Heart and vessel catheter teams need to see a patient's arteries from almost any angle while they work, without moving the patient and with the floor around the table kept clear. They need a ceiling-mounted angiography C-arm with its patient table. It is a premium product: image access and safety come before cost, but cost still counts.

The maker builds medical stands in small series. Only simple tools pay back at this volume, and its coating oven takes parts up to 4 m long. Cabinets in the next room supply 48 V for drives, 24 V, high voltage and coolant. Staff wipe everything with disinfectant and hang sterile drapes on it.

Touching the patient must stop all motion. No single failure may drop the patient. Without mains, staff must be able to clear the stand and table by hand.

| Need | Target or limit |
|---|---|
| Volume | 300 a year |
| Ceiling (given) | 2,710 mm high; cross channels every 500 mm, M10 sliding nuts |
| Ceiling length for fixed parts | at most 5,700 mm |
| Mass, stand and table | at most 1,500 kg |
| Stand travel along table | at least 2,400 mm |
| View round patient's long axis | at least 130° each way from upright |
| View toward head and feet | at least 85° each way |
| Rotational scan | at least 50°/s |
| Detector travel along beam | at least 250 mm |
| Image field at detector | at least 150 mm square |
| Beam to inside of arm | at least 700 mm |
| Patient | 204 kg, top fully run out |
| Resuscitation | 50 kg more, top drawn back |
| Metal-free length of top | at least 1,300 mm |
| Top travel | 1,100 mm along, ±150 mm across |
| Top tilt; table swivel | ±12°; ±90° |
| Top height | 860 mm or lower to 1,000 mm or higher |
| Accessory rails (given) | 25 × 10 mm |

## Design

**What loads the stand and the table**

- Patient: 204 kg. With the top fully out, its head end is 2,985 mm from the table's swivel axis and the patient's middle about 2.08 m from it.
- Stand: about 610 kg hangs from the swivel, centred about 0.77 m off its axis: 610 × 9.81 × 0.77 = 4.6 kN m. Component masses here are estimates, to be weighed.

**Keeping the target in the beam**

1. **All imaging rotations meet in one point, 1,080 mm above the floor.** Turning the view then leaves the heart in the picture. A swivel over the hanger's leg would cut the overhang, but a 90° turn would throw the target about 1.6 × √2 = 2.3 m aside.

2. **The orbit is telescopic.** A C of 183° in a fixed guide gives 158°; the brief needs 170°. A longer C would close the opening for the patient. So the C rolls in a sledge, and the sledge rolls 36° on an outer arc. Together they give −95° to +99°.

3. **The C lies between radii 900 and 1,020 mm.** The inside gives room for the patient. The outside is limited by the floor: its corner sweeps a radius of 1,025 mm and passes 55 mm above it.

**Hanging it from the ceiling**

4. **Rollers are held from below and above.** With the hanger across the rails, 4.6 kN m exceeds the righting moment of the 810 kg moving stand: 7.9 kN × 0.356 m = 2.8 kN m. One side lifts. Each 52 mm load roller therefore runs between two wear-steel strips with 0.6 mm play. Each 5,000 mm rail hangs on 20 M10 screws.

5. **The hanger is two A356 castings,** joined by eight M12 screws and two 12 mm dowels. Each can be milled separately. Of the ten M12 screws in the swivel bearing's outer ring, the most loaded sees about 4 × 4.6 / (10 × 0.386) + 0.6 = 5.4 kN.

**Turning the C**

6. **Rotation.** The motor gives 320 N m; gears of 21 and 84 teeth make 1,280 N m, or 1,240 after losses, at 60°/s. Tooth force is 320 / 0.0315 = 10 kN, so a needle bearing carries the pinion's far end. A steel trim weight of about 45 kg, 0.71 m above the centre, takes off 310 N m.

7. **Orbit.** C, tube and detector weigh about 267 kg, centred 0.32 m from the beam's centre: 840 N m. The C drive gives 76 × 2 × 1,018 / 96 = 1,600 N m. The sledge drive needs about 1,450 N m and gives 1,800.

8. **Hardened tracks in an aluminium C.** Rollers of 35 mm run in 35.4 mm races; eccentric studs take out the play. With the C flat, its overhang puts about 4.6 kN on a roller at mid-orbit and about 6 kN at the orbit's ends, too much for bare aluminium to run on for years. Sixteen small rollers on the track floors take side load.

**Tube, detector and patient contact**

9. **The detector is 177 mm square** and moves 285 mm on two profile rails and a 16 × 5 ball screw. The screw's safety nut takes up 15 mm of travel; without it, a failed nut could drop the detector on the patient. Detector and collimator turn ±90° about the beam, to stay square to the patient.

10. **The detector cap floats 10 mm on springs.** After 3 mm it opens four switches. These and the rubber safety edges form a hard-wired loop that cuts drive torque and drops the brakes.

**A table that reaches far from one foot**

11. **Order of motions:** swivel, lift, tilt, cross slide, long slide. The column turns with the top, so its three guide rails always take the overhang in the same direction. About 4.5 kN m over blocks 107 mm apart gives 4.5 / 0.107 / 3 = 14 kN a block, against a static rating of 57 kN. The long slide's blocks see about 19 kN against 73.

12. **Tilt and lift.** Tilt needs about 4.7 kN m. The 25 kN actuator has a 228 mm lever at its worst angle: 5.7 kN m. The lift screw gives 2π × 11 / 0.005 = 13.8 kN before losses, for about 5.4 kN. Both have safety nuts.

13. **The top is carbon fibre, 2,815 × 450 mm.** Its accessory rails start 1,445 mm from the head end, just ahead of the side beams, leaving that length free of metal.

14. **The table's swivel has no motor.** A sideways pull of 300 N at the head end makes 300 × 2.985 = 900 N m; the permanent-magnet brake holds 1,000.

**Cables, hoses and power loss**

15. An energy chain lies flat in a ceiling duct. A free-swinging boom carries the hose loop for the swivel. A 2.1 m twisting chain passes through the hollow rotation axis: 165° / 2.1 = 79° a metre. The high-voltage cables' passages take their plugs, so these cables can be replaced whole.

16. Batteries lift selected brakes while a key is held: carriage and swivel on the stand; swivel, cross slide and, when level, long slide on the table. No axis that would fall is freed.

**Making 300 a year**

- Rails, duct, table beams and control housings: 6063 extrusions. The rails exceed the oven and are sprayed; the 3,855 mm duct fits.
- C: hollow extrusion, roll-bent, then grooves milled true, since bending alone won't hold a track.
- Hanger and outer arc: sand castings, milled at bearings and joints.
- Carriage, column and table frames: laser-cut S355, welded, then seats milled so weld distortion doesn't reach the guides.
- Tracks: 42CrMo4, bent soft, hardened, ground.
- Smaller plastic covers: flame-retardant ABS in two-plate aluminium moulds. Carriage and foot covers: thermoformed.
- Bought: bearings, guides, rack sets, gearmotors, tube, collimator, detector, tabletop.

**Assembly and service**

1. Hang rails; fit strips and rack.
2. Run in the carriage from one end; fit end stops and duct.
3. Bolt up hanger, rotation bearing, wheel and outer arc; fit the drive from behind.
4. Build the sledge, roll in the C, set rollers.
5. Fit tube, collimator, lift and detector.
6. Anchor the foot; add column, lift and table head.
7. Route lines, set axis zeros and complete the covers.

The rotation drive comes out through the leg's hatch. The detector cap and grid pull off magnets. The foot cover's halves slide out to reach the anchors.

**Check against the brief**

| Target | Verdict |
|---|---|
| 300 a year; cost | processes suit it; not costed |
| Ceiling fixing | pitch met; the duct's eight brackets hang on the channels' 500 mm pitch like the rails, as one of 544 mm would need separate anchors; with the hanger across, one rail carries 7.9 / 2 + 4.6 / 0.712 = 10.4 kN, and the buyer has yet to say what the channels bear |
| Ceiling length | met, 5,125 mm with plugs |
| Mass | estimated at 1,350 to 1,440 kg; to be weighed |
| Stand travel | met, 2,620 mm between the two limit cams; no marker cam stands between them, as it could be taken for a limit: one 555 mm before the last would leave 2,065 mm |
| Long-axis view | axis met, 180° and 150°; clearance round a patient to be tested |
| Head and foot view | axis met, 95° and 99°; same test |
| Scan | drive gives 60°/s; to be tested |
| Detector travel; field | met, 285 mm with the safety nut; 177 mm |
| Beam to arm | rigid parts met, about 760 mm at the hose elbow; missed by the side hose loop, which hangs nearer the beam in some views; a guide on the C must hold it 700 mm off, its path to be worked out |
| Patient 204 kg | drives and guides sized for it; top's strength and sag to be tested |
| Resuscitation | about 2.1 kN m at the tilt pins, below the full-reach case; stiffness to be tested |
| Metal-free length | met, 1,445 mm |
| Top travel | met, 1,250 mm and ±175 mm |
| Tilt; swivel | met, ±15°; ±120° |
| Height | met, 777 to 1,102 mm |
| Accessory rails | met |
| Supply | met, 48 V drives and 24 V logic; high voltage and coolant reach the tube through the stand's inlet |
| Contact stop | missed on C, sledge, outer arc, hanger, the detector's lift head and the flanks of tube and collimator, which have no contact sensors; provided for at the tube's front rim, the collimator's nose and the detector, to be tested. Hanger, sledge, lift head, those flanks and the C's inner face need safety edges in the same loop; their shapes, their leads past the moving joints, and sensing on the C's outside and on the outer arc, where the sledge runs, have to be worked out |
| Single failure | missed: lift and tilt have safety nuts, but each relies on one motor brake, and so does the long slide, which could run away with the patient when tilted. Lift and tilt need a second brake on their screws, the long slide one on its rail that the release key lifts too; room for all three must be found |
| Hand release | missed for the long slide while the top is tilted; the rest to be tested. The tilt needs a hand crank to level the top first; how it works past the brakes has to be worked out |
| Wiping and draping | to be tested |

Weak spots that stay open, the last for the buyer to answer:

- With the C at its low orbit end, rotation may need about 1.4 kN m. That exceeds the continuous 1,240 but not the 2,000 peak, so only short moves are allowed there until the drive gets more continuous torque or the outer arc a counterweight; which of the two has to be worked out before release.
- Low and fully head down, the tilt head clears the mast by an estimated 3 to 4 mm. Tolerances and bending under load must still be set against that; if they use it up, the lift has to stop higher, for which the height limit leaves 83 mm.
- The patient's lower legs may lie over the metal frame; imaging them can mean turning the patient round. Does the buyer accept that, though the brief wants the patient left in place?

The model that follows doesn't have the hose guide, the missing contact sensing, the second brakes and the hand crank yet. No patient may be treated on it until the contact sensing, second brakes and hand crank are built in, and these and the detector's safety nut are tested.

design.py (build123d, millimetres) builds the pieces and their assembly, and ends with product, the parts list, where each made piece names the folder of its shop programs. Part 1 of 6:

FILE: design.py
"""Ceiling-mounted angiography C-arm with telescopic orbit, and its tilting patient table."""
import functools
import math

from build123d import *


# ---------------------------------------------------------------- pose
ISOCENTRE, CEILING = 1080, 2710
SWIVEL, ROTATION, SLEDGE_AT, ORBIT, DETECTOR_TURN = 43, 57, -96, 24, 43
TABLE_X = 1490

# ---------------------------------------------------------------- ceiling rails
RAIL_X, RAIL_LENGTH, RAIL_IN, RAIL_OUT, RAIL_Z = 200, 5000, 335, 400, 2592
RAIL_WALL, RAIL_LEDGE, RAIL_FIXING_PITCH = 12, 307, 500
LOAD_ROLLER, SIDE_ROLLER, STRIP_W, STRIP_T = 52, 26, 50, 4
STRIP_Y, STRIP_LIP, STRIP_PLAY = 340, 2, 0.3  # the strips are pushed into T-slots, and the end stops shut them in
CHANNEL_LOW = RAIL_Z + RAIL_WALL
CHANNEL_HIGH = CHANNEL_LOW + LOAD_ROLLER + 2 * STRIP_T + 0.6
CHANNEL_MID, LEDGE_Z = (CHANNEL_LOW + CHANNEL_HIGH) / 2, CEILING - RAIL_WALL
STOP_X, STOP_LENGTH, PLUG_LENGTH, STOP_W, STOP_H = 2400, 80, 55, 45, 60
STRIP_LENGTH = 2 * (STOP_X - STRIP_PLAY) - STOP_LENGTH
RACK_FROM, RACK_TO, RACK_SIDE = -1080, 2520, 24
STRIKE_X = (-910, 1870)  # cams for the limit switches; the working range lies between them
DUCT_FROM, DUCT_TO, DUCT_FRONT, DUCT_BACK, DUCT_Z, DUCT_FLOOR, HANGER_T = -1260, 2595, -685, -380, 2548, 3, 6
BRACKET_X, BRACKET_PITCH, BRACKET_COUNT = -1050, RAIL_FIXING_PITCH, 8  # they hang on the same channels as the rails
CHAIN, CHAIN_BEND, CHAIN_Y, CHAIN_ANCHOR, CHAIN_AXIS, CHAIN_LOOP = 60, 90, -640, 570, 35, -440  # a round, closed energy chain lies flat in the duct

# ---------------------------------------------------------------- carriage
SEAT, PILOT_PLAY = 2, 0.06  # the depth of seats that are milled after welding, and the play of a ring in its recess
PLATE, SLAB, DECK_Z, DECK_X, DECK_Y = 12, 15, 2474, 660, 338
DECK_LOW, DECK_TOP, WEB_Y, WEB_TOP, BAR_Z, RIB_X = DECK_Z - SEAT, DECK_Z - SEAT + SLAB, 320, 2658, 2577, 290
ROLLER_X, SIDE_ROLLER_X, CARRIAGE_DRIVE_X, WEB_FOOT = (-560, -450, 450, 560), 688, 520, 600
HOOD_X, HOOD_Y, HOOD_RIM, HOOD_Z, HOOD_WALL, HOOD_BORE, HOOD_DRAFT = 746, 376, 2585, 2421, 3, 470, 3
OUTLET_X, OUTLET_Z, TOW_X, TOW_HALF, TOW_Z, TOW_T, TOW_END = 650, 2498, 440, 45, 2555, 4, 345
BOOM_D, BOOM_ANGLE, BOOM_LEVEL, BOOM_DROOP, BOOM_LENGTH = 20, 44, 300, 3, 1080
DAVIT_Z, DAVIT_KNEE, DAVIT_ANGLE, DAVIT_REACH, BOOM_PIN, BOOM_HUB = 2532, -790, 54, 176, 16, (32, 39.5)
HOSE, ELBOW_BORE, ELBOW_BEND, ELBOW_LEG, ELBOW_NOSE, CLAMP_D, CLAMP_LUG = 78, 96, 56, 27, 46, 104, 56
LEAD_HOLE, GLAND_THREAD, GLAND_LENGTH = 20, (20, 1.5), 16
BATTERY, BATTERY_EAR = (120, 70, 35), (15, 3)

# ---------------------------------------------------------------- hanger, measured from the isocentre
ARM_LOW, ARM_TOP, HANGER_HALF, HANGER_WALL, SEAT_Z, SEAT_R = 1174, 1326, 160, 16, 1332, 220
SWIVEL_RING, ROTATION_RING = (250, 344, 424), (160, 226, 295)  # bore, race, outside
KNEE_X, KNEE_ANGLE, KNEE_WALL = -934, 24, 30
KNEE_SEAT, KNEE_SEAT_HALF, KNEE_SEAT_R = (32, 126), 108, 10  # the screws' heads bear on a face that is milled into the cast wall, through the lid's opening
LEG_IN, LEG_OUT, LEG_BELLY, LEG_FOOT = 1500, 1725, (-1478, 876), -226
PAD_X, FOOT_WALL_X, LEG_WINDOWS, LEG_WINDOW = -1490, -1520, (-52, -70), 120
PANEL_SPAN, PANEL_HALF, PANEL_SCREW_ANGLES = (-83.5, -38.8), 146, (-42, -61, -80)
HUB_R, HUB_FLANGE_R, HUB_COVER_X = 174, 238, -445
STOCK, SAND_DRAFT, MOULD_DRAFT, SHELL, ROTO_EDGE = 4, 1.5, 2, 4, 6
SHUT_OFF, EDGE_BREAK = 3, 0.3  # the lean where a mould's halves shut on each other, and the chamfer on cut edges that a hand meets

# ---------------------------------------------------------------- outer arc, sledge and C; angles run from the upright
ARC_IN, ARC_OUT, ARC_HALF, ARC_TOP, ARC_END_IN, ARC_END_OUT = 1180, 1342, 160, -66, -141.5, -134.5
ARC_TRACK_R, ARC_TRACK = 1260, (-131.5, -69.5)
ARC_WALL, ARC_BOSS, ARC_FACE, ARC_PORTS = 14, 230, -1454, (-124, -73)
JOURNAL_PLAY, WHEEL_BORE, GROOVE_W, SEAT_W, SEAT_FLOOR = 0.04, 116, 43.5, 30, 72
ARC_RACK, ARC_RACK_Y, ARC_SEAT_R, ARC_PITCH_R = (-112, -71), 86, 1186, 1158
ARC_RACK_HALF, ARC_FLANGE, ARC_FLANGE_T = 12, 18, 6  # the rack is screwed down by a flange beside its teeth
TRACK_W, TRACK_H, TRACK_WALL, TRACK_ROLLER = 43.4, 24, 4, 35
ROLLER_ANGLES, THRUST_ANGLES = (-10.5, -6.5, 6.5, 10.5), (-8.5, 8.5)
THRUST_ROLLER, THRUST_BLOCK, THRUST_SHIM = (19, 6, 12), (28, 8, 18), 0.5
WIPER_FROM, WIPER_TO, WIPER_W, WIPER_T, WIPER_SCREW = 12, 25, 34, 20, (20.5, 12.5)  # measured from the end roller
C_IN, C_OUT, C_HALF, C_CORNER, C_TRACK_R, C_FROM, C_TO = 900, 1020, 105, 50, 986, -195, -12
C_PORTS, SOCKET_AT, SOCKET_R, SOCKET_D, SOCKET_END = (-158, -15.5), -101, 858, 114, 170
C_RACK_BACK, C_RACK_ROOT, C_PITCH_R, C_RACK_Y = 1006, 1015.5, 1018, (-16, -2, 22)  # the rack lies flush in a groove, and is screwed down by a flange beside its teeth
C_RACK_GROOVE, GROOVE_MOUTH = C_RACK_Y[2] - C_RACK_Y[0] + 2, 0.5
C_END_HOLES = [(r, y * s) for r, y in ((996, 60), (922, 56)) for s in (-1, 1)]
END_HALF = 94  # the plates on the C's ends reach into its tracks, and stop the rollers there
SLEDGE_SPAN, CHEEK_IN, CHEEK_Y, WEB_FACE, OUTER_Y, END_T = 13, 955, 106, 140, 163, 15
SIDE_SPAN, WEB_OUT, LIP_IN, LIP_OUT, LIP_FACE = SLEDGE_SPAN + 0.3, ARC_IN - 3, 1160, ARC_TRACK_R + 32, 197
STUD_WALL, NUT_SLOT, SLEDGE_WAY = 20, 36, 54  # the cable way passes a high-voltage plug
BARREL_R, BARREL_Y, BARREL_D, BARREL_SPAN, ELBOW_AT, ELBOW_LEAN = 1088, 204, 140, (-15, 19), 11.5, 32
ORBIT_PINION, BRACKET_REACH, BRACKET_HALF, BRACKET_T = 96, 62, 38, 20

# ---------------------------------------------------------------- imaging chain, along the beam
TUBE_FROM, TUBE_TO, TUBE_HALF, TUBE_LOW, TUBE_TOP = -190, 228, 85, -866, -731
TUBE_COVER_HALF, TUBE_COVER_TOP, SKIRT_R = 159, -678.5, 946
COLLIMATOR_Z, COLLIMATOR_SHOULDER, COLLIMATOR_TOP, COLLIMATOR_SIDE = -673, -580, -512, 230
COLLIMATOR_SWEEP = 294  # the tube's safety edges keep outside the circle that the collimator's corners turn in
HEAD_HALF, HEAD_LOW, HEAD_FRONT, HEAD_PLATE_X, HEAD_T = 111, 530, -147, -169, 10
SLIDE_X, SLIDE_T, SLIDE_FOOT, SLIDE_TOP, NECK_R, NECK_Z = -141, 8, 545, 1015, 104, 524
LIFT_SCREW_X, LIFT_RAIL_Y, LIFT_NUT_Z, LIFT_BLOCK_Z = -155, 72, 710, (640, 710)
WEIGHT, COIL_X, COIL_BORE = (162, 214, 180), -208, 50  # the slide's leads hang coiled in a bore of the trim weight
LEAD_WAY_Y, LEAD_WAY_TOP, LEAD_WAY_DEPTH = 48, 673, 32  # the leads rise with the slide into a pocket of the weight and a notch of the head plate
HEAD_RIB_Y, HEAD_RIB_T, HEAD_RIB_X, HEAD_RIB_LOW = 37.5, 15, SLIDE_X - 5, 675
TRAY_Z, TRAY_X, TRAY_HALF, LIFT_FOLDS, LIFT_FOLD = 525, -247, 103, 22, 8
GUARD_TRAVEL, GUARD_Z, GUARD_T, GUARD_HALF, DETECTOR_SIDE = 10, 382, 3, 111.5, 204  # the cap floats on springs, and gives way to the patient
FACE_Z, FRAME_Z, FRAME_T, FRAME_SIDE, HOUSING_TOP = 358, 412, 20, 258, 520

# ---------------------------------------------------------------- table, measured from its swivel axis
FLOOR_PLATE, FOOT_HEIGHT, BASE_Z = (596, 540, 15), 50, 56
FRAME_PLATE, GUIDE_PLATE = 20, 25
BASE_LOW, BASE_TOP, MAST_X, MAST_TOP, COLUMN_HALF = BASE_Z - SEAT, BASE_Z - SEAT + FRAME_PLATE, -164, 610, 150
MAST_SHOULDER, MAST_NECK = 565, 88  # low and head down, the skirt passes over the mast's shoulders
TILT_FRONT, RELIEF_DEPTH, RELIEF_HALF = -134, 8, 92  # a relief in the tilt plate's front edge passes the mast's rails
JACK_X, JACK_HEIGHT, SHELF_Z, CHEEK_GAP, LUG_REACH, PIN = -45, 80, 332, 105, 36, 25
MAST_GUIDE, CROSS_GUIDE, LONG_GUIDE, MAST_RAIL, CROSS_RAIL = "roller 25", "ball 25", "long roller 25", 534, 528
MAST_RAIL_Y, MAST_BLOCK_Z, CROSS_BLOCK_Y = (-70, 0, 70), (272, 379), (-44, 44)
PIVOT_X, ROD_X, ANCHOR_X, TILT_Z = -70, 170, 140, 757
DOG, DOG_HEIGHT, TABLE_SWING = 20, 30, 120
CROSS_TRAVEL, LONG_TRAVEL = (-175, 175), (-980, 270)
CROSS_Z, BEAM_Z, TOP_Z, FRAME_HALF, BEAM_HALF = 811, 868, 922, 273, 285
CROSS_RAIL_X, LONG_BLOCK_X, LONG_RAIL_Y = (-100, 238), (-225, -105), 232
CROSS_RIB_Y, INNER_RIB_Y, CROSS_RIB_T, CROSS_RIB_X, TOOTH_X = 186, 30, 20, (-255, 250), (-240, -80)
CROSS_DRIVE, LONG_DRIVE, TABLE_PINION = (60, 0), (-262, -80), 60
BEAM_FROM, BEAM_TO, SKIRT_Z, TOP_FROM, TOP_LENGTH, TOP_HALF, MATTRESS = -555, 935, 727, -2005, 2815, 225, 50
PANEL, SHROUD_TOP, FOLDS, FOLD_TOP = 1.5, 445, 13, 722
SIDE_RAIL, SIDE_RAIL_Y, SIDE_RAIL_X = (25, 10), 300, (-560, 690)  # the standard 25 x 10 accessory rail
POD_X, POD_Y, POD_LOW, HOSE_Y, HOSE_X = 498, -40, 570, -85, 800
MODULES = {"table": (-426, 84), "stand": (-335, 84), "collimator": (-216, 140), "screen": (-43, 192), "grip": (107, 94)}  # middle, length
MODULE_TOP, MODULE_LOW, MODULE_DEPTH, MODULE_WALL, CAP_T = 908, 830, 160, 5, 3
BOARD, BOARD_POST, BOARD_HOLES = (180, 100, 1.6), 15, [(x, y) for x in (-84, 0, 84) for y in (-44, 44)]
DRIVE_SOCKETS, UNIT_SOCKETS, SWITCH_SOCKETS = [(33 * k, 30) for k in range(-2, 3)], [(x, -33) for x in (15, 32.5, 48.5)], [(60.5, -33), (73, -33)]
RELEASE_SOCKETS = {"battery": (11, 44), "release key": (28, 44), "free 1": (38, 44), "free 2": (49, 44)}
SOCKETS = {"earth": (-78, -1), "0 V": (-59, -1), "48 V": (-40, -1), "link in": (-66, -32), "link out": (-29, -32), "consoles": (-1.5, -33), "swivel brake": (84, -33), **RELEASE_SOCKETS,
           **{f"{kind} {k + 1}": place for kind, row in (("drive", DRIVE_SOCKETS), ("unit", UNIT_SOCKETS), ("switch", SWITCH_SOCKETS)) for k, place in enumerate(row)}}

# ---------------------------------------------------------------- places
CUT, KEEP = Mode.SUBTRACT, Mode.INTERSECT
UP, DOWN = (Align.CENTER, Align.CENTER, Align.MIN), (Align.CENTER, Align.CENTER, Align.MAX)
WAYS = {"+Z": Rot(0, 0, 0), "-Z": Rot(180, 0, 0), "+X": Rot(0, 90, 0), "-X": Rot(0, -90, 0), "+Y": Rot(-90, 0, 0), "-Y": Rot(90, 0, 0)}
FLANKS = ((-1, "-Y"), (1, "+Y"))
HERE, ABOUT = Location(), Rot(0, 0, 180)


def sin(angle):
    return math.sin(math.radians(angle))


def cos(angle):
    return math.cos(math.radians(angle))


def at(x=0, y=0, z=0, way="+Z", turn=0):
    """A place whose own z points the given way."""
    return Pos(x, y, z) * WAYS[way] * Rot(0, 0, turn)


def on_arc(r, angle, y=0, way="+Z", turn=0):
    """A place on a circle round the isocentre: +Z points outward and +X along the circle."""
    return Rot(0, angle, 0) * at(0, y, r, way, turn)


def polar(r, angle):
    return r * sin(angle), r * cos(angle)


def spread(first, last, count):
    return [first + (last - first) * k / (count - 1) for k in range(count)]


def bolt_circle(d, count, z=0, way="+Z", start=0):
    return [Rot(0, 0, start + 360 * k / count) * at(d / 2, 0, z, way) for k in range(count)]


STAND = Pos(0, 0, ISOCENTRE) * Rot(0, 0, -SWIVEL)
ARC = STAND * Rot(-ROTATION, 0, 0)
SLEDGE = ARC * Rot(0, SLEDGE_AT, 0)
C_ARM = ARC * Rot(0, ORBIT, 0)
BEAM = C_ARM * Rot(0, 0, DETECTOR_TURN)
TABLE = Pos(TABLE_X, 0, 0)

# ---------------------------------------------------------------- features
PITCH = {3: 0.5, 4: 0.7, 5: 0.8, 6: 1, 8: 1.25, 10: 1.5, 12: 1.75, 16: 2}
CLEARANCE = {3: 3.4, 4: 4.5, 5: 5.5, 6: 6.6, 8: 9, 10: 11, 12: 13.5}
CAP_HEAD = {3: 5.5, 4: 7, 5: 8.5, 6: 10, 8: 13, 10: 16, 12: 18}
BUILDING = []


def piece(build):
    """Builds a piece once and keeps the list of its holes, threads and seats. drilled=False gives the blank without them."""
    @functools.cache
    def made(sizes, drilled):
        BUILDING.append({"drilled": drilled, "holes": [], "threads": [], "seats": []})
        part = build(*sizes)
        return part, BUILDING.pop()

    @functools.wraps(build)
    def make(*sizes, drilled=True):
        return made(sizes, drilled)[0]
    make.listed = lambda *sizes, drilled=True: made(sizes, drilled)[1]
    return make


def block(x0, x1, y0, y1, z0, z1, mode=Mode.ADD, place=HERE):
    with Locations(place * Pos((x0 + x1) / 2, (y0 + y1) / 2, (z0 + z1) / 2)):
        Box(abs(x1 - x0), abs(y1 - y0), abs(z1 - z0), mode=mode)


def disc(d, z0, z1, mode=Mode.ADD, place=HERE):
    with Locations(place * Pos(0, 0, min(z0, z1))):
        Cylinder(d / 2, abs(z1 - z0), align=UP, mode=mode)


def note_thread(place, male, d, pitch, length):
    BUILDING[-1]["threads"].append({"male": male, "d": d, "pitch": pitch, "from": list(place.position), "to": list((place * Pos(0, 0, -length)).position)})


def stud(place, d, length, pitch=None):
    """A male thread that runs down from the place."""
    disc(d, -length, 0, place=place)
    note_thread(place, True, d, pitch or PITCH[d], length)


def drill(places, d, depth, lead=0, **more):
    """Holes that run down from each place; lead starts them above a curved or sloping face."""
    BUILDING[-1]["holes"] += [{"place": p, "d": d, "depth": depth, "lead": lead, **more} for p in places]
    if BUILDING[-1]["drilled"]:
        with Locations(*[p * Pos(0, 0, lead) for p in places]):
            Cylinder(d / 2, depth + lead, align=DOWN, mode=CUT)
            if "tap" in more:
                Cylinder(more["tap"] / 2, more["tap_depth"] + lead, align=DOWN, mode=CUT)
            if "countersink" in more:
                Cone(d / 2, more["countersink"] / 2 + lead, (more["countersink"] - d) / 2 + lead, align=DOWN, mode=CUT)


def thread(places, size, length, through=False, lead=0, pitch=None):
    """Tapped holes: the tap runs about two pitches past the length, the drill two more."""
    pitch = pitch or PITCH[size]
    drill(places, round(size - pitch + 0.01, 1), length + 4 * pitch, lead, tap=size, tap_depth=length + (2.2 if through else 1.6) * pitch, pitch=pitch)
    for p in places:
        note_thread(p, False, size, pitch, length if through else length + 1.6 * pitch)


def outline(*corners):
    """A closed outline through corners (x, y) or (x, y, radius); ((x, y),) between two corners bows the side through that point."""
    points = [c[0] if len(c) == 1 else c[:2] for c in corners]
    if sum(a[0] * b[1] - a[1] * b[0] for a, b in zip(points, points[1:] + points[:1])) < 0:
        corners = corners[::-1]
    sides = [Edge.make_three_point_arc(a[:2], b[0], c[:2]) if len(b) == 1 else Edge.make_line(a[:2], b[:2])
             for a, b, c in zip(corners, corners[1:] + corners[:1], corners[2:] + corners[:2]) if len(a) > 1]
    face = Face(Wire(sides))
    for corner in corners:
        if len(corner) == 3:
            face = face.fillet_2d(corner[2], [face.vertices().sort_by_distance(corner[:2])[0]])
    return Sketch([face])


def oblong(x0, x1, y0, y1, radius):
    return outline((x0, y0, radius), (x1, y0, radius), (x1, y1, radius), (x0, y1, radius))


def square(side, radius):
    return oblong(-side / 2, side / 2, -side / 2, side / 2, radius)


def round_of(d, x=0, y=0):
    with BuildSketch() as sketch, Locations((x, y)):
        Circle(d / 2)
    return sketch.sketch


def slab(shape, z0, z1, mode=Mode.ADD, place=HERE):
    """The outline extruded from z0 to z1 of the place."""
    extrude(place * Pos(0, 0, min(z0, z1)) * shape, abs(z1 - z0), dir=Plane(place).z_dir, mode=mode)


def creases(solid, inside=False):
    """The edges at which two faces meet in a ridge, or in a notch."""
    faces = [(face, face.edges()) for face in solid.faces()]

    def creased(edge):
        normals = [face.normal_at(edge @ 0.5) for face, edges in faces if edge in edges]
        return len(normals) == 2 and normals[0].get_angle(normals[1]) > 10 and solid.is_inside(edge @ 0.5 + (normals[0] - normals[1]) * 0.1) == inside
    return solid.edges().filter_by(creased)


def break_edges(edges, thickness=0, size=EDGE_BREAK):
    """Cut edges that a hand meets are chamfered before coating, all but those across the thickness; the blank has them square."""
    if BUILDING[-1]["drilled"]:
        chamfer(edges.filter_by(lambda edge: abs(edge.length - thickness) > 0.01), size)


def milled_seat(name, shape, place, depth=SEAT):
    """A seat that is sunk into a rolled or cast face; the place lies on its floor, and its walls locate what stands in it."""
    BUILDING[-1]["seats"].append({"name": name, "shape": shape, "place": place, "depth": depth})
    if BUILDING[-1]["drilled"]:
        slab(shape, 0, depth + 1, CUT, place)


def fixture_holes(places, thickness):
    """A welded plate is screwed down through them while its seats are milled."""
    drill(places, CLEARANCE[6], thickness + 1, fixture=True)


def ring_of(inner, outer):
    with BuildSketch() as sketch:
        Circle(outer / 2)
        Circle(inner / 2, mode=CUT)
    return sketch.sketch


def bent(points, thickness, radius):
    """The edge of a folded sheet: one face runs through the points, the metal lies to their left."""
    ways = [(Vector(b) - Vector(a)).normalized() for a, b in zip(points, points[1:])]
    right, left = [], []
    for p, a, b in zip(points, ways[:1] + ways, ways + ways[-1:]):
        q, turn = Vector(p) + Vector(-a.Y - b.Y, a.X + b.X) * (thickness / (1 + a.dot(b))), a.cross(b).Z
        radii = [(), ()] if abs(turn) < 1e-6 else [(radius + thickness,), (radius,)][::1 if turn > 0 else -1]
        right.append((*p, *radii[0]))
        left.append((q.X, q.Y, *radii[1]))
    return outline(*right, *left[::-1])


def swept(section, first, last):
    """A section (radius, y) swept round the isocentre between two angles."""
    with BuildPart() as part:
        revolve(Rot(0, first - 90, 0) * section, Axis.Y, last - first)
    return part.part


def band(r0, r1, y0, y1, first, last):
    return swept(outline((r0, y0), (r1, y0), (r1, y1), (r0, y1)), first, last)


def turned(*corners):
    """A profile (radius, z) turned about z."""
    with BuildPart() as part:
        revolve(Plane.XZ * outline(*corners), Axis.Z)
    return part.part


def tub(shape, place, depth, edge, inset=0, draft=MOULD_DRAFT):
    """The outline drawn out from its place with draft and a rounded far edge; with an inset, the room inside that wall."""
    with BuildPart() as part:
        with BuildSketch():
            add(shape)
            if inset:
                offset(amount=-inset / cos(draft))
        extrude(amount=depth - inset, taper=draft)
        if edge > inset:
            fillet(part.edges().group_by(Axis.Z)[-1], edge - inset)
    return place * part.part


def both_flanks(shape, half, edge, draft=SAND_DRAFT):
    """A side outline (x, z) drawn out to both flanks from a parting at y = 0."""
    with BuildPart() as part:
        add(tub(shape, at(way="-Y"), half, edge, draft=draft))
        mirror(about=Plane.XZ)
    return part.part


def teeth(module, count):
    """Involute teeth, 20 degrees, thinned by 0.05 module for backlash; one tooth stands on +x."""
    pitch_r, base_r = module * count / 2, module * count / 2 * cos(20)
    root, tip = pitch_r - 1.25 * module, pitch_r + module

    def roll(r):
        angle = math.acos(min(base_r / r, 1))
        return math.degrees(math.tan(angle) - angle)

    def flank(r, k, side):
        angle = 360 * k / count + side * (math.degrees((math.pi / 2 - 0.05) / count) + roll(pitch_r) - roll(r))
        return r * cos(angle), r * sin(angle)
    start, corners = base_r if base_r > root + 0.6 * module else root, []
    for k in range(count):
        for side in (-1, 1):
            run = [(*flank(root, k, side), 0.5 * module)] * (start > root) + [flank(start, k, side), (flank((start + tip) / 2 - 0.2 * module, k, side),), flank(tip, k, side)]
            corners += run[::-side]
    return outline(*corners)


def meshed(module, wheel, pinion, angle):
    """Where a pinion stands, and how it is turned, beside a wheel at the origin."""
    return Rot(0, 0, angle) * Pos(module * (wheel + pinion) / 2, 0) * Rot(0, 0, 180 + 180 / pinion + angle * wheel / pinion)


# ---------------------------------------------------------------- fasteners; those that clamp metal to metal are set with thread lock
@piece
def make_screw(kind, size, length):
    with BuildPart() as part:
        if kind == "ISO10642":
            add(turned((0, 0), (1.12 * size, 0), (size / 2, -0.62 * size), (size / 2, -length), (0, -length)))
        elif kind == "ISO7380":
            add(turned((0, 0.55 * size), (0.38 * size, 0.55 * size), ((0.72 * size, 0.38 * size),), (0.88 * size, 0.08 * size), (0.88 * size, 0), (size / 2, 0), (size / 2, -length), (0, -length)))
        elif kind == "end screw":
            disc(4 * size, 0, 0.4 * size)
            disc(CAP_HEAD[size], 0, 0.9 * size)
            stud(HERE, size, length)
        else:
            disc(CAP_HEAD[size], 0, size)
            disc(size, -length, 0)
        with BuildSketch(Plane.XY.offset(part.part.bounding_box().max.Z)):
            RegularPolygon(0.34 * size, 6)
        extrude(amount=-0.4 * size, mode=CUT)
    return part.part


@piece
def make_standoff(size, height):
    with BuildPart() as part:
        with BuildSketch():
            RegularPolygon(0.92 * size, 6)
        extrude(amount=height)
        stud(HERE, size, 1.6 * size)
        thread([at(z=height)], size, min(2 * size, height - 5 * PITCH[size]))
    return part.part


class Screws:
    """A set of like screws: the pattern of their heads' seats, repeated on one or more places; grip is what they pass through."""
    sets = []

    def __init__(self, name, size, length, grip, pattern, on=HERE, kind="ISO4762", sunk=0, hole=None):
        self.name, self.size, self.length, self.grip, self.kind, self.sunk, self.hole = name, size, length, grip, kind, sunk, hole or CLEARANCE[size]
        self.pattern, self.on = pattern, on if isinstance(on, list) else [on]
        self.sets.append(self)

    def places(self, seen_from=HERE, which=None):
        """The pattern itself if seen from nowhere, else its repeats in the coordinates of a piece."""
        if seen_from is None:
            return self.pattern
        return [seen_from.inverse() * o * p for k, o in enumerate(self.on) if which is None or k in which for p in self.pattern]

    def copies(self):
        screw = make_standoff(self.size, self.grip) if self.kind == "standoff" else make_screw(self.kind, self.size, self.length)
        return [p * screw for p in self.places()]

    def bought(self):
        if self.kind == "standoff":
            return {"bought": f"hex standoff M{self.size} x {self.grip:g}, male-female", "material": "steel", "finish": "zinc steel", "threads": make_standoff.listed(self.size, self.grip)["threads"]}
        if self.kind == "end screw":
            return {"bought": f"shaft end screw M{self.size} x {self.length} with captive washer", "material": "steel", "finish": "zinc steel",
                    "threads": make_screw.listed(self.kind, self.size, self.length)["threads"]}
        return {"bought": f"{self.kind} M{self.size}x{self.length}", **({"finish": "stainless steel"} if self.kind == "ISO7380" else {})}


@piece
def make_dowel(d, length):
    with BuildPart() as part:
        disc(d, 0, length)
        chamfer(part.edges().filter_by(GeomType.CIRCLE), d / 10)
    return part.part


class Dowels(Screws):
    """A set of pins that are pressed into one piece, and stand out of it into the next; the pattern lies on the joint."""

    def __init__(self, name, d, length, out, pattern, on=HERE):
        super().__init__(name, d, length, out, pattern, on, hole=d)

    def copies(self):
        return [p * Pos(0, 0, self.grip - self.length) * make_dowel(self.size, self.length) for p in self.places()]

    def bought(self):
        return {"bought": f"ISO2338 {self.size}x{self.length}"}


def ream(dowels, seen_from=None, which=None, through=0, only=slice(None)):
    """Holes for a set of dowels: blind in the piece that holds them, or through the upper one, so that both are reamed together once they are screwed up."""
    places = dowels.places(seen_from, which)[only]
    if through:
        drill([p * WAYS["-Z"] for p in places], dowels.size, through + 1, ream=True)
    else:
        drill(places, dowels.size, dowels.length - dowels.grip + 2, ream=True, flat=True)


def standoffs(name, size, height, wall, pattern, on=HERE, screw=10):
    """Male-female standoffs, and the button head screws that hold a cover or board of that wall on them."""
    posts = Screws(name + " standoff", size, 1.6 * size, height, pattern, on, "standoff")
    return posts, Screws(name + " screw", size, screw, wall, [p * Pos(0, 0, height + wall) for p in pattern], on, "ISO7380")


def clear(screws, seen_from=None, which=None, lead=0, only=slice(None)):
    """Clearance holes for a set of screws, countersunk or counterbored as they need."""
    places = screws.places(seen_from, which)[only]
    more = {"countersink": round(2.24 * screws.size + 0.04, 1)} if screws.kind == "ISO10642" else {}
    drill(places, screws.hole, screws.grip + 0.5, lead, **more)
    if screws.sunk:
        with Locations(*places):
            Cylinder(CAP_HEAD[screws.size] / 2 + 1, screws.sunk, align=UP, mode=CUT)


def tap(screws, seen_from=None, which=None, through=0, lead=0, only=slice(None)):
    """Threads for a set of screws: blind, or through a wall of that thickness."""
    grip = 0 if screws.kind == "standoff" else screws.grip
    thread([p * Pos(0, 0, -grip) for p in screws.places(seen_from, which)[only]], screws.size, through or screws.length - grip, bool(through), lead)


# ---------------------------------------------------------------- bought drive units
# gearbox side and length, motor side and length (0: in line), pilot, bolt circle, bolt, shaft, key, end screw
GEARMOTORS = {36: (36, 85, 0, 0, 22, 29, 3, 8, 2, 3), 60: (60, 80, 60, 150, 40, 52, 5, 14, 5, 5), 80: (80, 80, 60, 150, 50, 70, 6, 25, 8, 8),
              90: (90, 105, 80, 170, 60, 100, 8, 25, 8, 8), 92: (92, 105, 84, 172, 60, 100, 8, 32, 10, 10)}
# gearmotor, stand-out of the pinion, length of its bore
PINION_SEAT = {"stand": (60, 12, 24), "orbit": (80, 22, 24), "cross": (60, 26, 20), "long": (60, 31, 20), "large": (90, 23, 30), "heavy": (92, 4, 58), "small": (36, 29, 10)}
# ISO 12090 profile rails: rail width, height; overall height; block width, length; hole pitch across, along; screw; pitch of the rail's holes
GUIDES = {"ball 15": (15, 13, 28, 34, 56.6, 26, 26, 4, 60), "ball 25": (23, 22, 36, 48, 84, 35, 35, 6, 60),
          "roller 25": (23, 23.6, 36, 48, 98, 35, 35, 6, 30), "long roller 25": (23, 23.6, 36, 48, 114.4, 35, 50, 6, 30)}
GUIDE_HEIGHT, RAIL_HALF, BLOCK_HALF = GUIDES["ball 25"][2], GUIDES["ball 25"][0] / 2, GUIDES["ball 25"][3] / 2


def motor_screws(name, size, plate, length, on, kind="ISO4762"):
    return Screws(name, GEARMOTORS[size][6], length, plate, bolt_circle(GEARMOTORS[size][5], 4, plate, start=45), on, kind)


def end_screw(name, seat, on):
    size, out, width = PINION_SEAT[seat]
    return Screws(name, GEARMOTORS[size][9], 2 * GEARMOTORS[size][9], 0.5, [at(z=out + width)], on, "end screw")


@piece
def make_gearmotor(size):
    """Servo with brake, encoder and amplifier on its gearbox; the flange lies on z = 0."""
    side, length, motor, reach, pilot, circle, bolt, shaft, *_ = GEARMOTORS[size]
    with BuildPart() as part:
        slab(square(side, side / 10), -length * (1 if motor else 0.45), 0)
        add(turned((0, 0), (pilot / 2 - 0.025, 0), (pilot / 2 - 0.025, 1.5), (pilot / 2 - 0.5, 2), (0, 2)))
        if motor:
            axis = at(side / 2, 0, motor / 2 - length, "+X")
            slab(square(motor, motor / 7), 0, reach * 0.6, place=axis)
            disc(motor - 6, 0, reach * 0.8, place=axis)  # brake
            slab(square(motor - 2, motor / 7), reach * 0.8, reach, place=axis)  # encoder and amplifier
        else:
            disc(side - 2, -length, 0)
        disc(shaft + 5.1, -15, 2, CUT)
        disc(shaft + 9.1, -15.05, -4.95, CUT)
        thread(bolt_circle(circle, 4, start=45), bolt, 2 * bolt)
    return part.part


@piece
def make_output_shaft(seat):
    size, out, width = PINION_SEAT[seat]
    shaft, key, screw = GEARMOTORS[size][7:]
    with BuildPart() as part:
        disc(shaft + 9, -15, -5)
        disc(shaft + 5, -15, out)
        disc(shaft - 0.02, out, out + width - 0.5)
        chamfer(part.edges().group_by(Axis.Z)[-1], 0.5)
        block(0, shaft / 2 + 0.4 * key - 0.1, -key / 2 + 0.05, key / 2 - 0.05, out, out + width - 1.5)
        thread([at(z=out + width - 0.5)], screw, 2 * screw)
    return part.part


def keyed_bore(seat):
    size, out, width = PINION_SEAT[seat]
    shaft, key, _ = GEARMOTORS[size][7:]
    disc(shaft, out, out + width, CUT)
    block(0, shaft / 2 + 0.4 * key, -key / 2, key / 2, out, out + width, CUT)


@piece
def make_rack_pinion(seat, d):
    """The pinion of a bought rack set, at its pitch circle."""
    with BuildPart() as part:
        disc(d - 1, PINION_SEAT[seat][1], sum(PINION_SEAT[seat][1:]))
        keyed_bore(seat)
    return part.part


def pinion(seat, module, count):
    with BuildPart() as part:
        slab(teeth(module, count), PINION_SEAT[seat][1], sum(PINION_SEAT[seat][1:]))
        keyed_bore(seat)
    return part.part


def race(bore, middle, outer, z0, z1, inner, level):
    r, vee = middle / 2 + (-0.03 if inner else 0.03), min(4, (z1 - z0) / 5)
    far, lead_in = (bore / 2, vee / 5) if inner else (outer / 2, -vee / 5)
    return turned((far + lead_in, z0), (r, z0), (r, level - vee), (r + vee, level), (r, level + vee), (r, z1), (far + lead_in, z1), (far, z1 - abs(lead_in)), (far, z0 + abs(lead_in)))


def rail_section(size, play=0):
    w, h = GUIDES[size][0] / 2 + play, GUIDES[size][1] + play
    side = [(w, 0), (w, 0.35 * h + play), (w - 2.5, 0.5 * h + play), (w - 2.5, 0.65 * h - 2 * play), (w, 0.8 * h - 2 * play), (w, h)]
    return outline(*side, *[(-x, y) for x, y in side[::-1]])


def rail_screws(name, size, length, count, on):
    screw, pitch = GUIDES[size][7:]
    grip = GUIDES[size][1] - 1.5 * screw
    return Screws(name, screw, length, grip, [at(0, pitch * (k - (count - 1) / 2), grip) for k in range(count)], on, sunk=20)


def block_holes(size, z):
    across, along = GUIDES[size][5:7]
    return [at(x * across / 2, y * along / 2, z) for x in (-1, 1) for y in (-1, 1)]


def block_screws(name, size, plate, length, on, kind="ISO4762"):
    return Screws(name, GUIDES[size][7], length, plate, block_holes(size, GUIDES[size][2] + plate), on, kind)


def rail_seat(length):
    """It is open at both ends, and the rail lies against one of its walls."""
    return oblong(-RAIL_HALF, RAIL_HALF + 1.5, -length / 2 - 25, length / 2 + 25, 10)


@piece
def make_guide_rail(size, length, screws):
    """A profile rail along y, its foot on z = 0."""
    with BuildPart() as part:
        slab(rail_section(size), -length / 2, length / 2, place=at(way="-Y"))
        clear(screws)
    return part.part


@piece
def make_guide_block(size):
    _, _, height, width, length, _, _, screw, _ = GUIDES[size]
    with BuildPart() as part:
        block(-width / 2, width / 2, -length / 2, length / 2, 5, height)
        slab(rail_section(size, 0.03), -length, length, CUT, at(way="-Y"))
        thread(block_holes(size, height), screw, {4: 6, 6: 6.4}[screw])  # M6 is tapped 8 deep
    return part.part


@piece
def make_roller(d, width, collar, size, length, pitch):
    """A stud track roller; its collar lies on z = 0."""
    with BuildPart() as part:
        disc(d, collar, collar + width)
        chamfer(part.edges().filter_by(GeomType.CIRCLE), 0.8)
        disc(d * 0.7, 0, collar)
        stud(HERE, size, length, pitch)
    return part.part


@piece
def make_eccentric_roller(d, width, collar, bush, bush_length, throw, size, length, pitch):
    """A stud track roller in an eccentric bush, which is turned to set it; the bush stands on the origin, and the stud lies toward +x."""
    with BuildPart() as part:
        disc(d, collar, collar + width, place=Pos(throw, 0))
        chamfer(part.edges().filter_by(GeomType.CIRCLE), 0.6)
        disc(0.78 * d, 0, collar + width + 0.8, place=Pos(throw, 0))
        disc(bush - 0.03, -bush_length, 0)
        stud(Pos(throw, 0, -bush_length), size, length - bush_length, pitch)
    return part.part


@piece
def make_barrel_sensor(size, length, head):
    """A sensor in a threaded barrel with a pitch of 1; its flats stand over z = 0."""
    with BuildPart() as part:
        with BuildSketch():
            RegularPolygon(0.62 * size, 6)
        extrude(amount=head)
        stud(HERE, size, length, 1)
    return part.part


@piece
def make_nut(size, flats, height):
    with BuildPart() as part:
        with BuildSketch():
            RegularPolygon(flats / 2, 6, major_radius=False)
            Circle(size / 2, mode=CUT)
        extrude(amount=height)
    return part.part


@piece
def make_shoulder_screw(d, length, head, height, size, reach):
    """Its shoulder stands on z = 0."""
    with BuildPart() as part:
        disc(d - 0.04, 0, length)
        disc(head, length, length + height)
        with BuildSketch(Plane.XY.offset(length + height)):
            RegularPolygon(d / 4, 6, major_radius=False)
        extrude(amount=-height / 2, mode=CUT)
        stud(HERE, size, reach)
    return part.part


@piece
def make_pot_magnet(d, height, size, length):
    """Its back lies on z = 0."""
    with BuildPart() as part:
        disc(d, 0, height)
        stud(HERE, size, length)
    return part.part


@piece
def make_release_key():
    """A push button in a guard collar; the brakes are free only while it is held."""
    with BuildPart() as part:
        add(turned((0, 0), (14, 0), (14, 9, 1), (11, 9), (11, 6), (0, 6)))
        stud(HERE, 16, 22, 1)
    return part.part


def battery_screws(name, on):
    return Screws(name, 4, 8, BATTERY_EAR[1], [at(s * (BATTERY[0] + BATTERY_EAR[0]) / 2, 0, BATTERY_EAR[1]) for s in (-1, 1)], on, "ISO7380")


@piece
def make_release_battery():
    with BuildPart() as part:
        (length, width, height), (ear, thick) = BATTERY, BATTERY_EAR
        slab(oblong(-length / 2, length / 2, -width / 2, width / 2, 6), 0, height)
        slab(oblong(-length / 2 - ear, length / 2 + ear, -12, 12, 6), 0, thick)
        clear(CARRIAGE_BATTERY_SCREWS)
    return part.part


@piece
def make_interface_board():
    with BuildPart() as part:
        slab(oblong(-BOARD[0] / 2, BOARD[0] / 2, -BOARD[1] / 2, BOARD[1] / 2, 3), 0, BOARD[2])
        drill([at(x, y, BOARD[2]) for x, y in BOARD_HOLES], 3.2, BOARD[2])
        drill([at(x + s * 13.7, y + 2.3, BOARD[2]) for x, y in DRIVE_SOCKETS for s in (-1, 1)], 3, BOARD[2])  # for the drive sockets' pegs
    return part.part


def board_posts(name, on):
    return standoffs(name, 3, BOARD_POST, BOARD[2], [at(x, y, -BOARD_POST) for x, y in BOARD_HOLES], on, 8)


def moulded(forms):
    """A cover from its outside, its room and what is left open."""
    outside, room, openings = forms
    add(outside)
    add(room, mode=CUT)
    for opening in openings:
        add(opening, mode=CUT)


def joined(*solids):
    with BuildPart() as part:
        for solid in solids:
            add(solid)
    return part.part


def blended(radius, *solids):
    """Solids joined, with a round in each corner where two of them meet."""
    with BuildPart() as part:
        add(joined(*solids))
        fillet(creases(part.part, inside=True), radius)
    return part.part


def prism(shape, z0, z1, place=HERE):
    with BuildPart() as part:
        slab(shape, z0, z1, place=place)
    return part.part


def common(first, *others):
    with BuildPart() as part:
        add(first)
        for solid in others:
            add(solid, mode=KEEP)
    return part.part


def mirrored(forms):
    outside, room, openings = forms
    return outside.mirror(Plane.XZ), room.mirror(Plane.XZ), [o.mirror(Plane.XZ) for o in openings]


# ---------------------------------------------------------------- hose fittings
@piece
def make_cable_gland():
    """Its cap nut squeezes a rubber insert on the leads, which takes their pull."""
    with BuildPart() as part:
        with BuildSketch():
            RegularPolygon(12, 6, major_radius=False)
        extrude(amount=5)
        add(turned((0, 0), (11, 0), (11, GLAND_LENGTH, 3), (0, GLAND_LENGTH)))
        stud(HERE, GLAND_THREAD[0], 8, GLAND_THREAD[1])
        disc(15, -8, GLAND_LENGTH, CUT)
    return part.part


def elbow_body(wall):
    with BuildPart() as part:
        d, leg, nose = ELBOW_BORE - 0.2 - 2 * wall, ELBOW_LEG, ELBOW_NOSE
        disc(d, wall, leg)
        revolve(Pos(0, 0, leg) * round_of(d), Axis((ELBOW_BEND, 0, leg), (0, 1, 0)), 90)
        disc(d, 0, nose - wall, place=at(ELBOW_BEND, 0, leg + ELBOW_BEND, "+X"))
        fillet([edge for face in part.faces().filter_by(GeomType.PLANE) for edge in face.edges()], ROTO_EDGE - wall)
    return part.part


ELBOW_MOUTH = at(ELBOW_BEND + ELBOW_NOSE, 0, ELBOW_BEND + ELBOW_LEG, "+X")
ELBOW_SEAT = Pos(ELBOW_BEND, 0, ELBOW_LEG) * Rot(0, 20, 0) * at(-ELBOW_BEND, ELBOW_BORE / 2 - 0.1, 0, "+Y")  # a screw there holds the strain relief inside, which is left out


@piece
def make_hose_elbow():
    with BuildPart() as part:
        add(elbow_body(0))
        add(elbow_body(SHELL), mode=CUT)
        drill([at(way="-Z"), ELBOW_MOUTH], HOSE + 2, SHELL + 1)
        thread([ELBOW_SEAT], 4, SHELL, True, 0.1)
    return part.part


CLAMP_EAR, CLAMP_SLIT = (-70, 12), 3
PINCH = at(CLAMP_EAR[0] + 9, -CLAMP_EAR[1], 0, "-Y")


def hose_ring(size, pinch=None):
    """A guide ring round the hose; its lug points to +x. With a pinch screw it is slit, and its play on the hose can be set."""
    with BuildPart() as part:
        slab(round_of(CLAMP_D), -10, 10)
        slab(oblong(30, CLAMP_LUG, -14, 14, 4), -10, 10)
        if pinch:
            slab(oblong(CLAMP_EAR[0], -30, -CLAMP_EAR[1], CLAMP_EAR[1], 4), -10, 10)
            block(CLAMP_EAR[0] - 1, 0, -CLAMP_SLIT / 2, CLAMP_SLIT / 2, -10, 10, CUT)
            drill([PINCH], pinch.hole, CLAMP_EAR[1])
            tap(pinch, through=CLAMP_EAR[1] - CLAMP_SLIT / 2)
        disc(HOSE + 2, -10, 10, CUT)
        thread([at(CLAMP_LUG, 0, 0, "+X")], size, CLAMP_LUG - HOSE / 2 - 1, True)
    return part.part


@piece
def make_hose_clamp():
    return hose_ring(8)


@piece
def make_strut_clamp():
    return hose_ring(12, PINCH_SCREW)


# ================================================================ ceiling rails
RAILS = [Pos(RAIL_X, 0, 0), Pos(RAIL_X, 0, 0) * ABOUT]  # far, near
CHANNEL_Y = RAIL_OUT - RAIL_WALL - STOP_W / 2
STRIPS = [rail * Pos(0, STRIP_Y, z) for rail in RAILS for z in (CHANNEL_LOW, CHANNEL_HIGH - STRIP_T)]
STOPS = [rail * at(s * STOP_X, CHANNEL_Y, CHANNEL_MID) * Rot(0, 90 - 90 * s, 0) for rail in RAILS for s in (-1, 1)]
PLUGS = [rail * Pos(s * (RAIL_LENGTH - PLUG_LENGTH) / 2, CHANNEL_Y, CHANNEL_MID) for rail in RAILS for s in (-1, 1)]
BUFFERS = [stop * at(-STOP_LENGTH / 2, 0, 0, "-X") for stop in STOPS]
STRIKES = [Pos(x, RAIL_IN - RACK_SIDE / 2, LEDGE_Z) for x in STRIKE_X]
DUCT_BRACKETS = [Pos(BRACKET_X + k * BRACKET_PITCH, DUCT_FRONT, DUCT_Z) for k in range(BRACKET_COUNT)]
STOP_SCREWS = Screws("Stop screw", 10, 30, RAIL_WALL, [at(x, STOP_W / 2 + RAIL_WALL, 0, "+Y") for x in (-5, 25)], STOPS, "ISO10642")
PLUG_SCREWS = Screws("Plug screw", 8, 30, RAIL_WALL, [at(0, STOP_W / 2 + RAIL_WALL, 0, "+Y")], PLUGS, "ISO10642")
RACK_SCREWS = Screws("Rack screw", 6, 25, 16, [at(x, RACK_SIDE / 2 - RAIL_IN, LEDGE_Z - 16, "-Z") for x in spread(RACK_FROM + 80, RACK_TO - 20, 8)], sunk=10, hole=7.5)
STRIKE_SCREWS = Screws("Strike screw", 6, 30, 20, [at(x, 0, -20, "-Z") for x in (-30, 30)], STRIKES, "ISO10642")
DUCT_SCREWS = Screws("Duct screw", 6, 14, HANGER_T, [at(0, -HANGER_T, 66, "-Y")], DUCT_BRACKETS)
CHAIN_BRACKETS = [at(CHAIN_ANCHOR, CHAIN_Y, DUCT_Z + DUCT_FLOOR), at(TOW_END, CHAIN_Y + 2 * CHAIN_BEND, TOW_Z + TOW_T)]  # in the duct, and on the carriage
ANCHOR_SCREWS, TOW_END_SCREWS = (Screws(name, 5, 12, wall, [at(0, y, -wall, "-Z") for y in (-28, 28)], bracket, "ISO10642")
                                 for name, wall, bracket in zip(("Chain anchor screw", "Chain end screw"), (DUCT_FLOOR, TOW_T), CHAIN_BRACKETS))
INLET_SCREWS = Screws("Inlet screw", 6, 12, DUCT_FLOOR, [at(DUCT_TO - x, DUCT_FRONT + y, DUCT_Z, "-Z") for x, y in ((25, 30), (75, 100))])


def strip_slot(z, up):
    """From the channel's back wall round a running strip to the lip at its mouth."""
    near, far, over = STRIP_Y - STRIP_PLAY, STRIP_Y + STRIP_W + STRIP_PLAY, z + up * (STRIP_T + STRIP_PLAY)
    return [(RAIL_OUT - RAIL_WALL, over, 0.5), (far, over), (far, z), (near, z), (near, over), (STRIP_Y + STRIP_LIP, over, 0.5), (STRIP_Y + STRIP_LIP, over + up * STRIP_LIP, 0.5),
            (RAIL_IN, over + up * STRIP_LIP, 1)]


def rail_profile():
    with BuildSketch() as sketch:
        add(outline((RAIL_IN, RAIL_Z, 1), (RAIL_OUT, RAIL_Z, 2), (RAIL_OUT, CEILING - 10, 2), (RAIL_OUT + 30, CEILING - 10, 1), (RAIL_OUT + 30, CEILING, 1),
                    (RAIL_LEDGE, CEILING, 1), (RAIL_LEDGE, LEDGE_Z, 1), (RAIL_IN, LEDGE_Z), *strip_slot(CHANNEL_HIGH, -1)[::-1], *strip_slot(CHANNEL_LOW, 1)))
        add(oblong(RAIL_IN + 8, RAIL_OUT - 8, CHANNEL_HIGH + 10, CEILING - 8, 4), mode=CUT)
    return sketch.sketch

@piece
def make_ceiling_rail():
    with BuildPart() as part:
        slab(rail_profile(), -RAIL_LENGTH / 2, RAIL_LENGTH / 2, place=Plane.YZ.location)
        break_edges(part.faces().filter_by(Axis.X).edges())
        fixings = [k * RAIL_FIXING_PITCH for k in spread(-4.5, 4.5, 10)]  # M10 into sliding nuts of the ceiling's channels, which set the gauge
        drill([at(x, RAIL_OUT + 16, CEILING) for x in fixings], CLEARANCE[10], 11)
        drill([at(x, (RAIL_LEDGE + RAIL_IN) / 2, LEDGE_Z, "-Z") for x in fixings], CLEARANCE[10], RAIL_WALL + 1, countersink=22.4)
        clear(STOP_SCREWS, RAILS[0], (0, 1))
        clear(PLUG_SCREWS, RAILS[0], (0, 1))
        tap(STRIKE_SCREWS, RAILS[0], through=RAIL_WALL)
        tap(RACK_SCREWS, RAILS[1], through=RAIL_WALL)
        break_edges(part.faces().filter_by(Axis.Z).filter_by_position(Axis.Z, LEDGE_Z + 1, CEILING + 1).edges().filter_by(lambda edge: edge.is_closed))
    return part.part


@piece
def make_running_strip():
    with BuildPart() as part:
        block(-STRIP_LENGTH / 2, STRIP_LENGTH / 2, 0, STRIP_W, 0, STRIP_T)
    return part.part


@piece
def make_end_stop():
    with BuildPart() as part:
        block(-STOP_LENGTH / 2, STOP_LENGTH / 2, -STOP_W / 2, STOP_W / 2, -STOP_H / 2, STOP_H / 2)
        tap(STOP_SCREWS)
        thread([at(-STOP_LENGTH / 2, 0, 0, "-X")], 8, 12)
    return part.part


@piece
def make_buffer():
    with BuildPart() as part:
        disc(40, 0, 20)
        fillet(part.edges().group_by(Axis.Z)[-1], 6)
        stud(HERE, 8, 12)
    return part.part


@piece
def make_rail_plug():
    with BuildPart() as part:
        block(-PLUG_LENGTH / 2, PLUG_LENGTH / 2, -STOP_W / 2, STOP_W / 2, -STOP_H / 2, STOP_H / 2)
        tap(PLUG_SCREWS)
    return part.part


@piece
def make_ceiling_rack():
    with BuildPart() as part:
        block(RACK_FROM, RACK_TO, -RAIL_IN + 1, -RAIL_IN + RACK_SIDE, LEDGE_Z - RACK_SIDE, LEDGE_Z)
        clear(RACK_SCREWS)
    return part.part


@piece
def make_strike_plate():
    with BuildPart() as part:
        block(-45, 45, -10, 10, -20, 0)
        clear(STRIKE_SCREWS)
    return part.part


def duct_profile():
    """A tray with grooves in its front; the energy chain slides on its floor."""
    front = [(0, 110, 1), (0, 82, 1), (3, 82), (3, 76), (0, 76, 1), (0, 56, 1), (3, 56), (3, 50), (0, 50, 1), (0, 32, 1), (3, 32), (3, 26), (0, 26, 1), (0, 0, 6)]
    width = DUCT_BACK - DUCT_FRONT
    back = [(width, 0, 1), (width, DUCT_FLOOR, 1), (6, DUCT_FLOOR, 3), (6, 56, 1), (10, 58, 1), (10, 74, 1), (6, 76, 1), (6, 110, 1)]
    return Pos(DUCT_FRONT, DUCT_Z) * outline(*front, *back)


@piece
def make_cable_duct():
    with BuildPart() as part:
        slab(duct_profile(), DUCT_FROM, DUCT_TO, place=Plane.YZ.location)
        break_edges(part.faces().filter_by(Axis.X).edges())
        tap(DUCT_SCREWS, HERE, through=10)
        clear(INLET_SCREWS)
        clear(ANCHOR_SCREWS, HERE)
    return part.part


@piece
def make_duct_bracket():
    with BuildPart() as part:
        t, top = HANGER_T, CEILING - DUCT_Z
        slab(bent([(-56, top - t), (-t, top - t), (-t, -t), (44, -t)], t, t), -20, 20, place=Plane.YZ.location)
        clear(DUCT_SCREWS)
        drill([at(0, -38, top)], CLEARANCE[10], t + 1)
    return part.part


@piece
def make_chain_bracket():
    """The end of the energy chain, with its strain relief; it opens to take the lines."""
    with BuildPart() as part:
        half = CHAIN_AXIS
        slab(outline((-half, 0), (half, 0), (half, half), ((0, 2 * half),), (-half, half)), -15, 15, place=Plane.YZ.location)
        disc(CHAIN - 6, -15, 15, CUT, at(z=half, way="+X"))
        thread([screw * Pos(0, 0, -DUCT_FLOOR) for screw in ANCHOR_SCREWS.pattern], ANCHOR_SCREWS.size, 11)
    return part.part


INLET_PLUGS, INLET_PLUG = [at(DUCT_TO + 60, DUCT_FRONT + y, DUCT_Z + 38, "+X") for y in (45, 105, 165)], 170


@piece
def make_supply_inlet():
    """The stand's connector: supplies, earth, field bus, stop loops, high voltage, anode drive, coolant and the image fibre come here from the cabinets."""
    with BuildPart() as part:
        block(DUCT_TO - 100, DUCT_TO + 40, DUCT_FRONT + 14, DUCT_FRONT + 116, DUCT_Z + DUCT_FLOOR, DUCT_Z + 30)
        block(DUCT_TO + 30, DUCT_TO + 60, DUCT_FRONT + 14, DUCT_FRONT + 200, DUCT_Z + DUCT_FLOOR, DUCT_Z + 70)
        for place in INLET_PLUGS:
            disc(44, 0, INLET_PLUG, place=place)
            disc(56, 40, 90, place=place)
        tap(INLET_SCREWS)
    return part.part


# ================================================================ carriage
SWIVEL_GEARS, CARRIAGE_PINION = (4, 110, 18), 80  # module, wheel, pinion
BOTH = [HERE, ABOUT]
RIBS = [Pos(s * RIB_X, 0, 0) for s in (-1, 1)]
LOAD_ROLLERS = [side * at(x, WEB_Y + PLATE, CHANNEL_LOW + STRIP_T + LOAD_ROLLER / 2, "+Y") for side in BOTH for x in ROLLER_X]
KR_52, KRE_26 = (LOAD_ROLLER, 24, 12, 20, 26, 1.5), (SIDE_ROLLER, 12, 0.6, 13, 10, 0.5, 10, 23, 1)
SIDE_ROLLERS = [end * at(SIDE_ROLLER_X, s * (RAIL_IN - SIDE_ROLLER / 2 - 0.3), BAR_Z + PLATE) for end in BOTH for s in (-1, 1)]  # their eccentrics are set to the gauge on site
CARRIAGE_DRIVE = at(CARRIAGE_DRIVE_X, -RAIL_IN + RACK_SIDE + CARRIAGE_PINION / 2, WEB_TOP, turn=90)
SWIVEL_SHAFT = STAND * Pos(0, 0, DECK_TOP - ISOCENTRE) * meshed(*SWIVEL_GEARS, SWIVEL - 90) * WAYS["-Z"]
SWIVEL_DRIVE = at(*SWIVEL_SHAFT.position, "-Z")
CARRIAGE_BOARD = at(-400, 0, DECK_TOP + BOARD_POST, turn=90)
LIMIT_SWITCHES = [at(CARRIAGE_DRIVE_X + x, RAIL_LEDGE + 2, WEB_TOP + 6) for x in (-22, 22)]
HOOD_SLOPE = Pos(0, -HOOD_Y, HOOD_RIM) * Rot(HOOD_DRAFT, 0, 0)
OUTLET = HOOD_SLOPE * at(OUTLET_X, 0, OUTLET_Z - HOOD_RIM, "-Y")
DAVIT = Pos(DAVIT_KNEE, WEB_Y - BOOM_D / 2, DAVIT_Z)
DAVIT_ARM = Rot(0, 0, 180 - DAVIT_ANGLE)
DAVIT_SEAT, DAVIT_NOSE = (DAVIT_ARM * Pos(x, 0, BOOM_D / 2) for x in (DAVIT_REACH - 42, DAVIT_REACH))
BOOM_PIVOT = Pos((DAVIT * DAVIT_NOSE).position) * Rot(0, 0, 180 - BOOM_ANGLE)
BOOM = BOOM_PIVOT * Pos(0, 0, BOOM_HUB[1] / 2)
BOOM_SCREW = (BOOM_PIN, 40, 24, 11, 12, 18)
BOOM_SEAT = Pos(BOOM_LEVEL, 0, 0) * Rot(0, BOOM_DROOP, 0) * Pos(BOOM_LENGTH - BOOM_LEVEL - 20, 0, BOOM_D / 2)
BOOM_CLAMPS = [seat * Pos(0, 0, -BOOM_D - CLAMP_LUG) * Rot(0, 0, turn) * WAYS["-X"] for seat, turn in ((DAVIT * DAVIT_SEAT, 210), (BOOM * BOOM_SEAT, 120))]
OUTLET_STAND, OUTLET_T, OUTLET_NOTCH, DAVIT_NOTCH = 25, 4, ELBOW_BORE + 4, BOOM_D + 4  # elbow and davit hang on the frame, in notches that are open at the rim, so the cover drops clear of them
OUTLET_PLATE = ABOUT * at(OUTLET_X, -WEB_Y - PLATE - OUTLET_STAND, OUTLET_Z, "-Y")
CARRIAGE_ELBOW = OUTLET_PLATE * at(z=OUTLET_T - 9)
OUTLET_POSTS, OUTLET_SCREWS = standoffs("Outlet plate", 6, OUTLET_STAND, OUTLET_T, [at(x, y, -OUTLET_STAND) for x, y in ((-75, 4), (-75, 64), (-18, 66))], OUTLET_PLATE, 12)
CARRIAGE_BATTERY = at(-410, -220, DECK_TOP)
CARRIAGE_BATTERY_SCREWS = battery_screws("Carriage battery screw", CARRIAGE_BATTERY)
TOW_NOTCH = (TOW_HALF + 3, TOW_Z - 3)  # it is open at the rim, so the lines are laid in with their plugs on
CARRIAGE_MOTOR_SCREWS = motor_screws("Carriage motor screw", 60, 6, 16, CARRIAGE_DRIVE)
CARRIAGE_END_SCREW = end_screw("Carriage pinion screw", "stand", CARRIAGE_DRIVE)
SWIVEL_MOTOR_SCREWS = motor_screws("Swivel motor screw", 90, SLAB, 30, SWIVEL_DRIVE, "ISO7380")
SWIVEL_END_SCREW = end_screw("Swivel pinion screw", "large", SWIVEL_SHAFT)
SWIVEL_INNER_SCREWS = Screws("Swivel inner screw", 12, 35, DECK_TOP - DECK_Z, bolt_circle(292, 12, DECK_TOP, start=15))
SWIVEL_OUTER_SCREWS = Screws("Swivel outer screw", 12, 40, SEAT_Z - ARM_TOP + HANGER_WALL, bolt_circle(386, 10, ARM_TOP - HANGER_WALL, "-Z"), STAND, "ISO10642")  # driven from below
TOW_SCREWS = Screws("Tow arm screw", 8, 16, TOW_T, [at(TOW_X + x, -WEB_Y - PLATE - TOW_T, 2508, "-Y") for x in (-25, 25)])
CARRIAGE_POSTS, CARRIAGE_BOARD_SCREWS = board_posts("Carriage board", CARRIAGE_BOARD)
HOOD_POSTS, HOOD_SCREWS = standoffs("Carriage cover", 5, DECK_LOW - HOOD_Z - HOOD_WALL, HOOD_WALL, [at(x, y, DECK_LOW, "-Z") for x in (180, 570) for y in (-290, 290)], BOTH)
SWITCH_SCREWS = Screws("Limit switch screw", 4, 30, 24, [at(0, y, 24) for y in (-22, -48)], LIMIT_SWITCHES)
BLANK_SCREWS = Screws("Outlet cap screw", 4, 10, 2, [at(x, 40, 2) for x in (-56, 56)], OUTLET, "ISO7380")
BLANK_NUTS = [screw * at(z=-2 - HOOD_WALL, way="-Z") for screw in BLANK_SCREWS.places()]
DAVIT_PORT = Pos(HOOD_X, 0, HOOD_RIM) * Rot(0, 0, 90) * Rot(HOOD_DRAFT, 0, 0) * at(BOOM_D / 2 - WEB_Y, 0, DAVIT_Z - HOOD_RIM, "-Y")  # both covers are alike; the notches that one doesn't use are shut
DAVIT_SCREWS = Screws("Davit screw", 8, 30, BOOM_D, [at(x - DAVIT_KNEE, -BOOM_D / 2, 0, "-Y") for x in (-615, -520)], DAVIT)
DAVIT_CLAMP_SCREW = Screws("Davit clamp screw", 8, 30, BOOM_D, [DAVIT_SEAT], DAVIT)
BOOM_CLAMP_SCREW = Screws("Boom clamp screw", 8, 30, BOOM_D, [BOOM_SEAT], BOOM, "ISO7380")
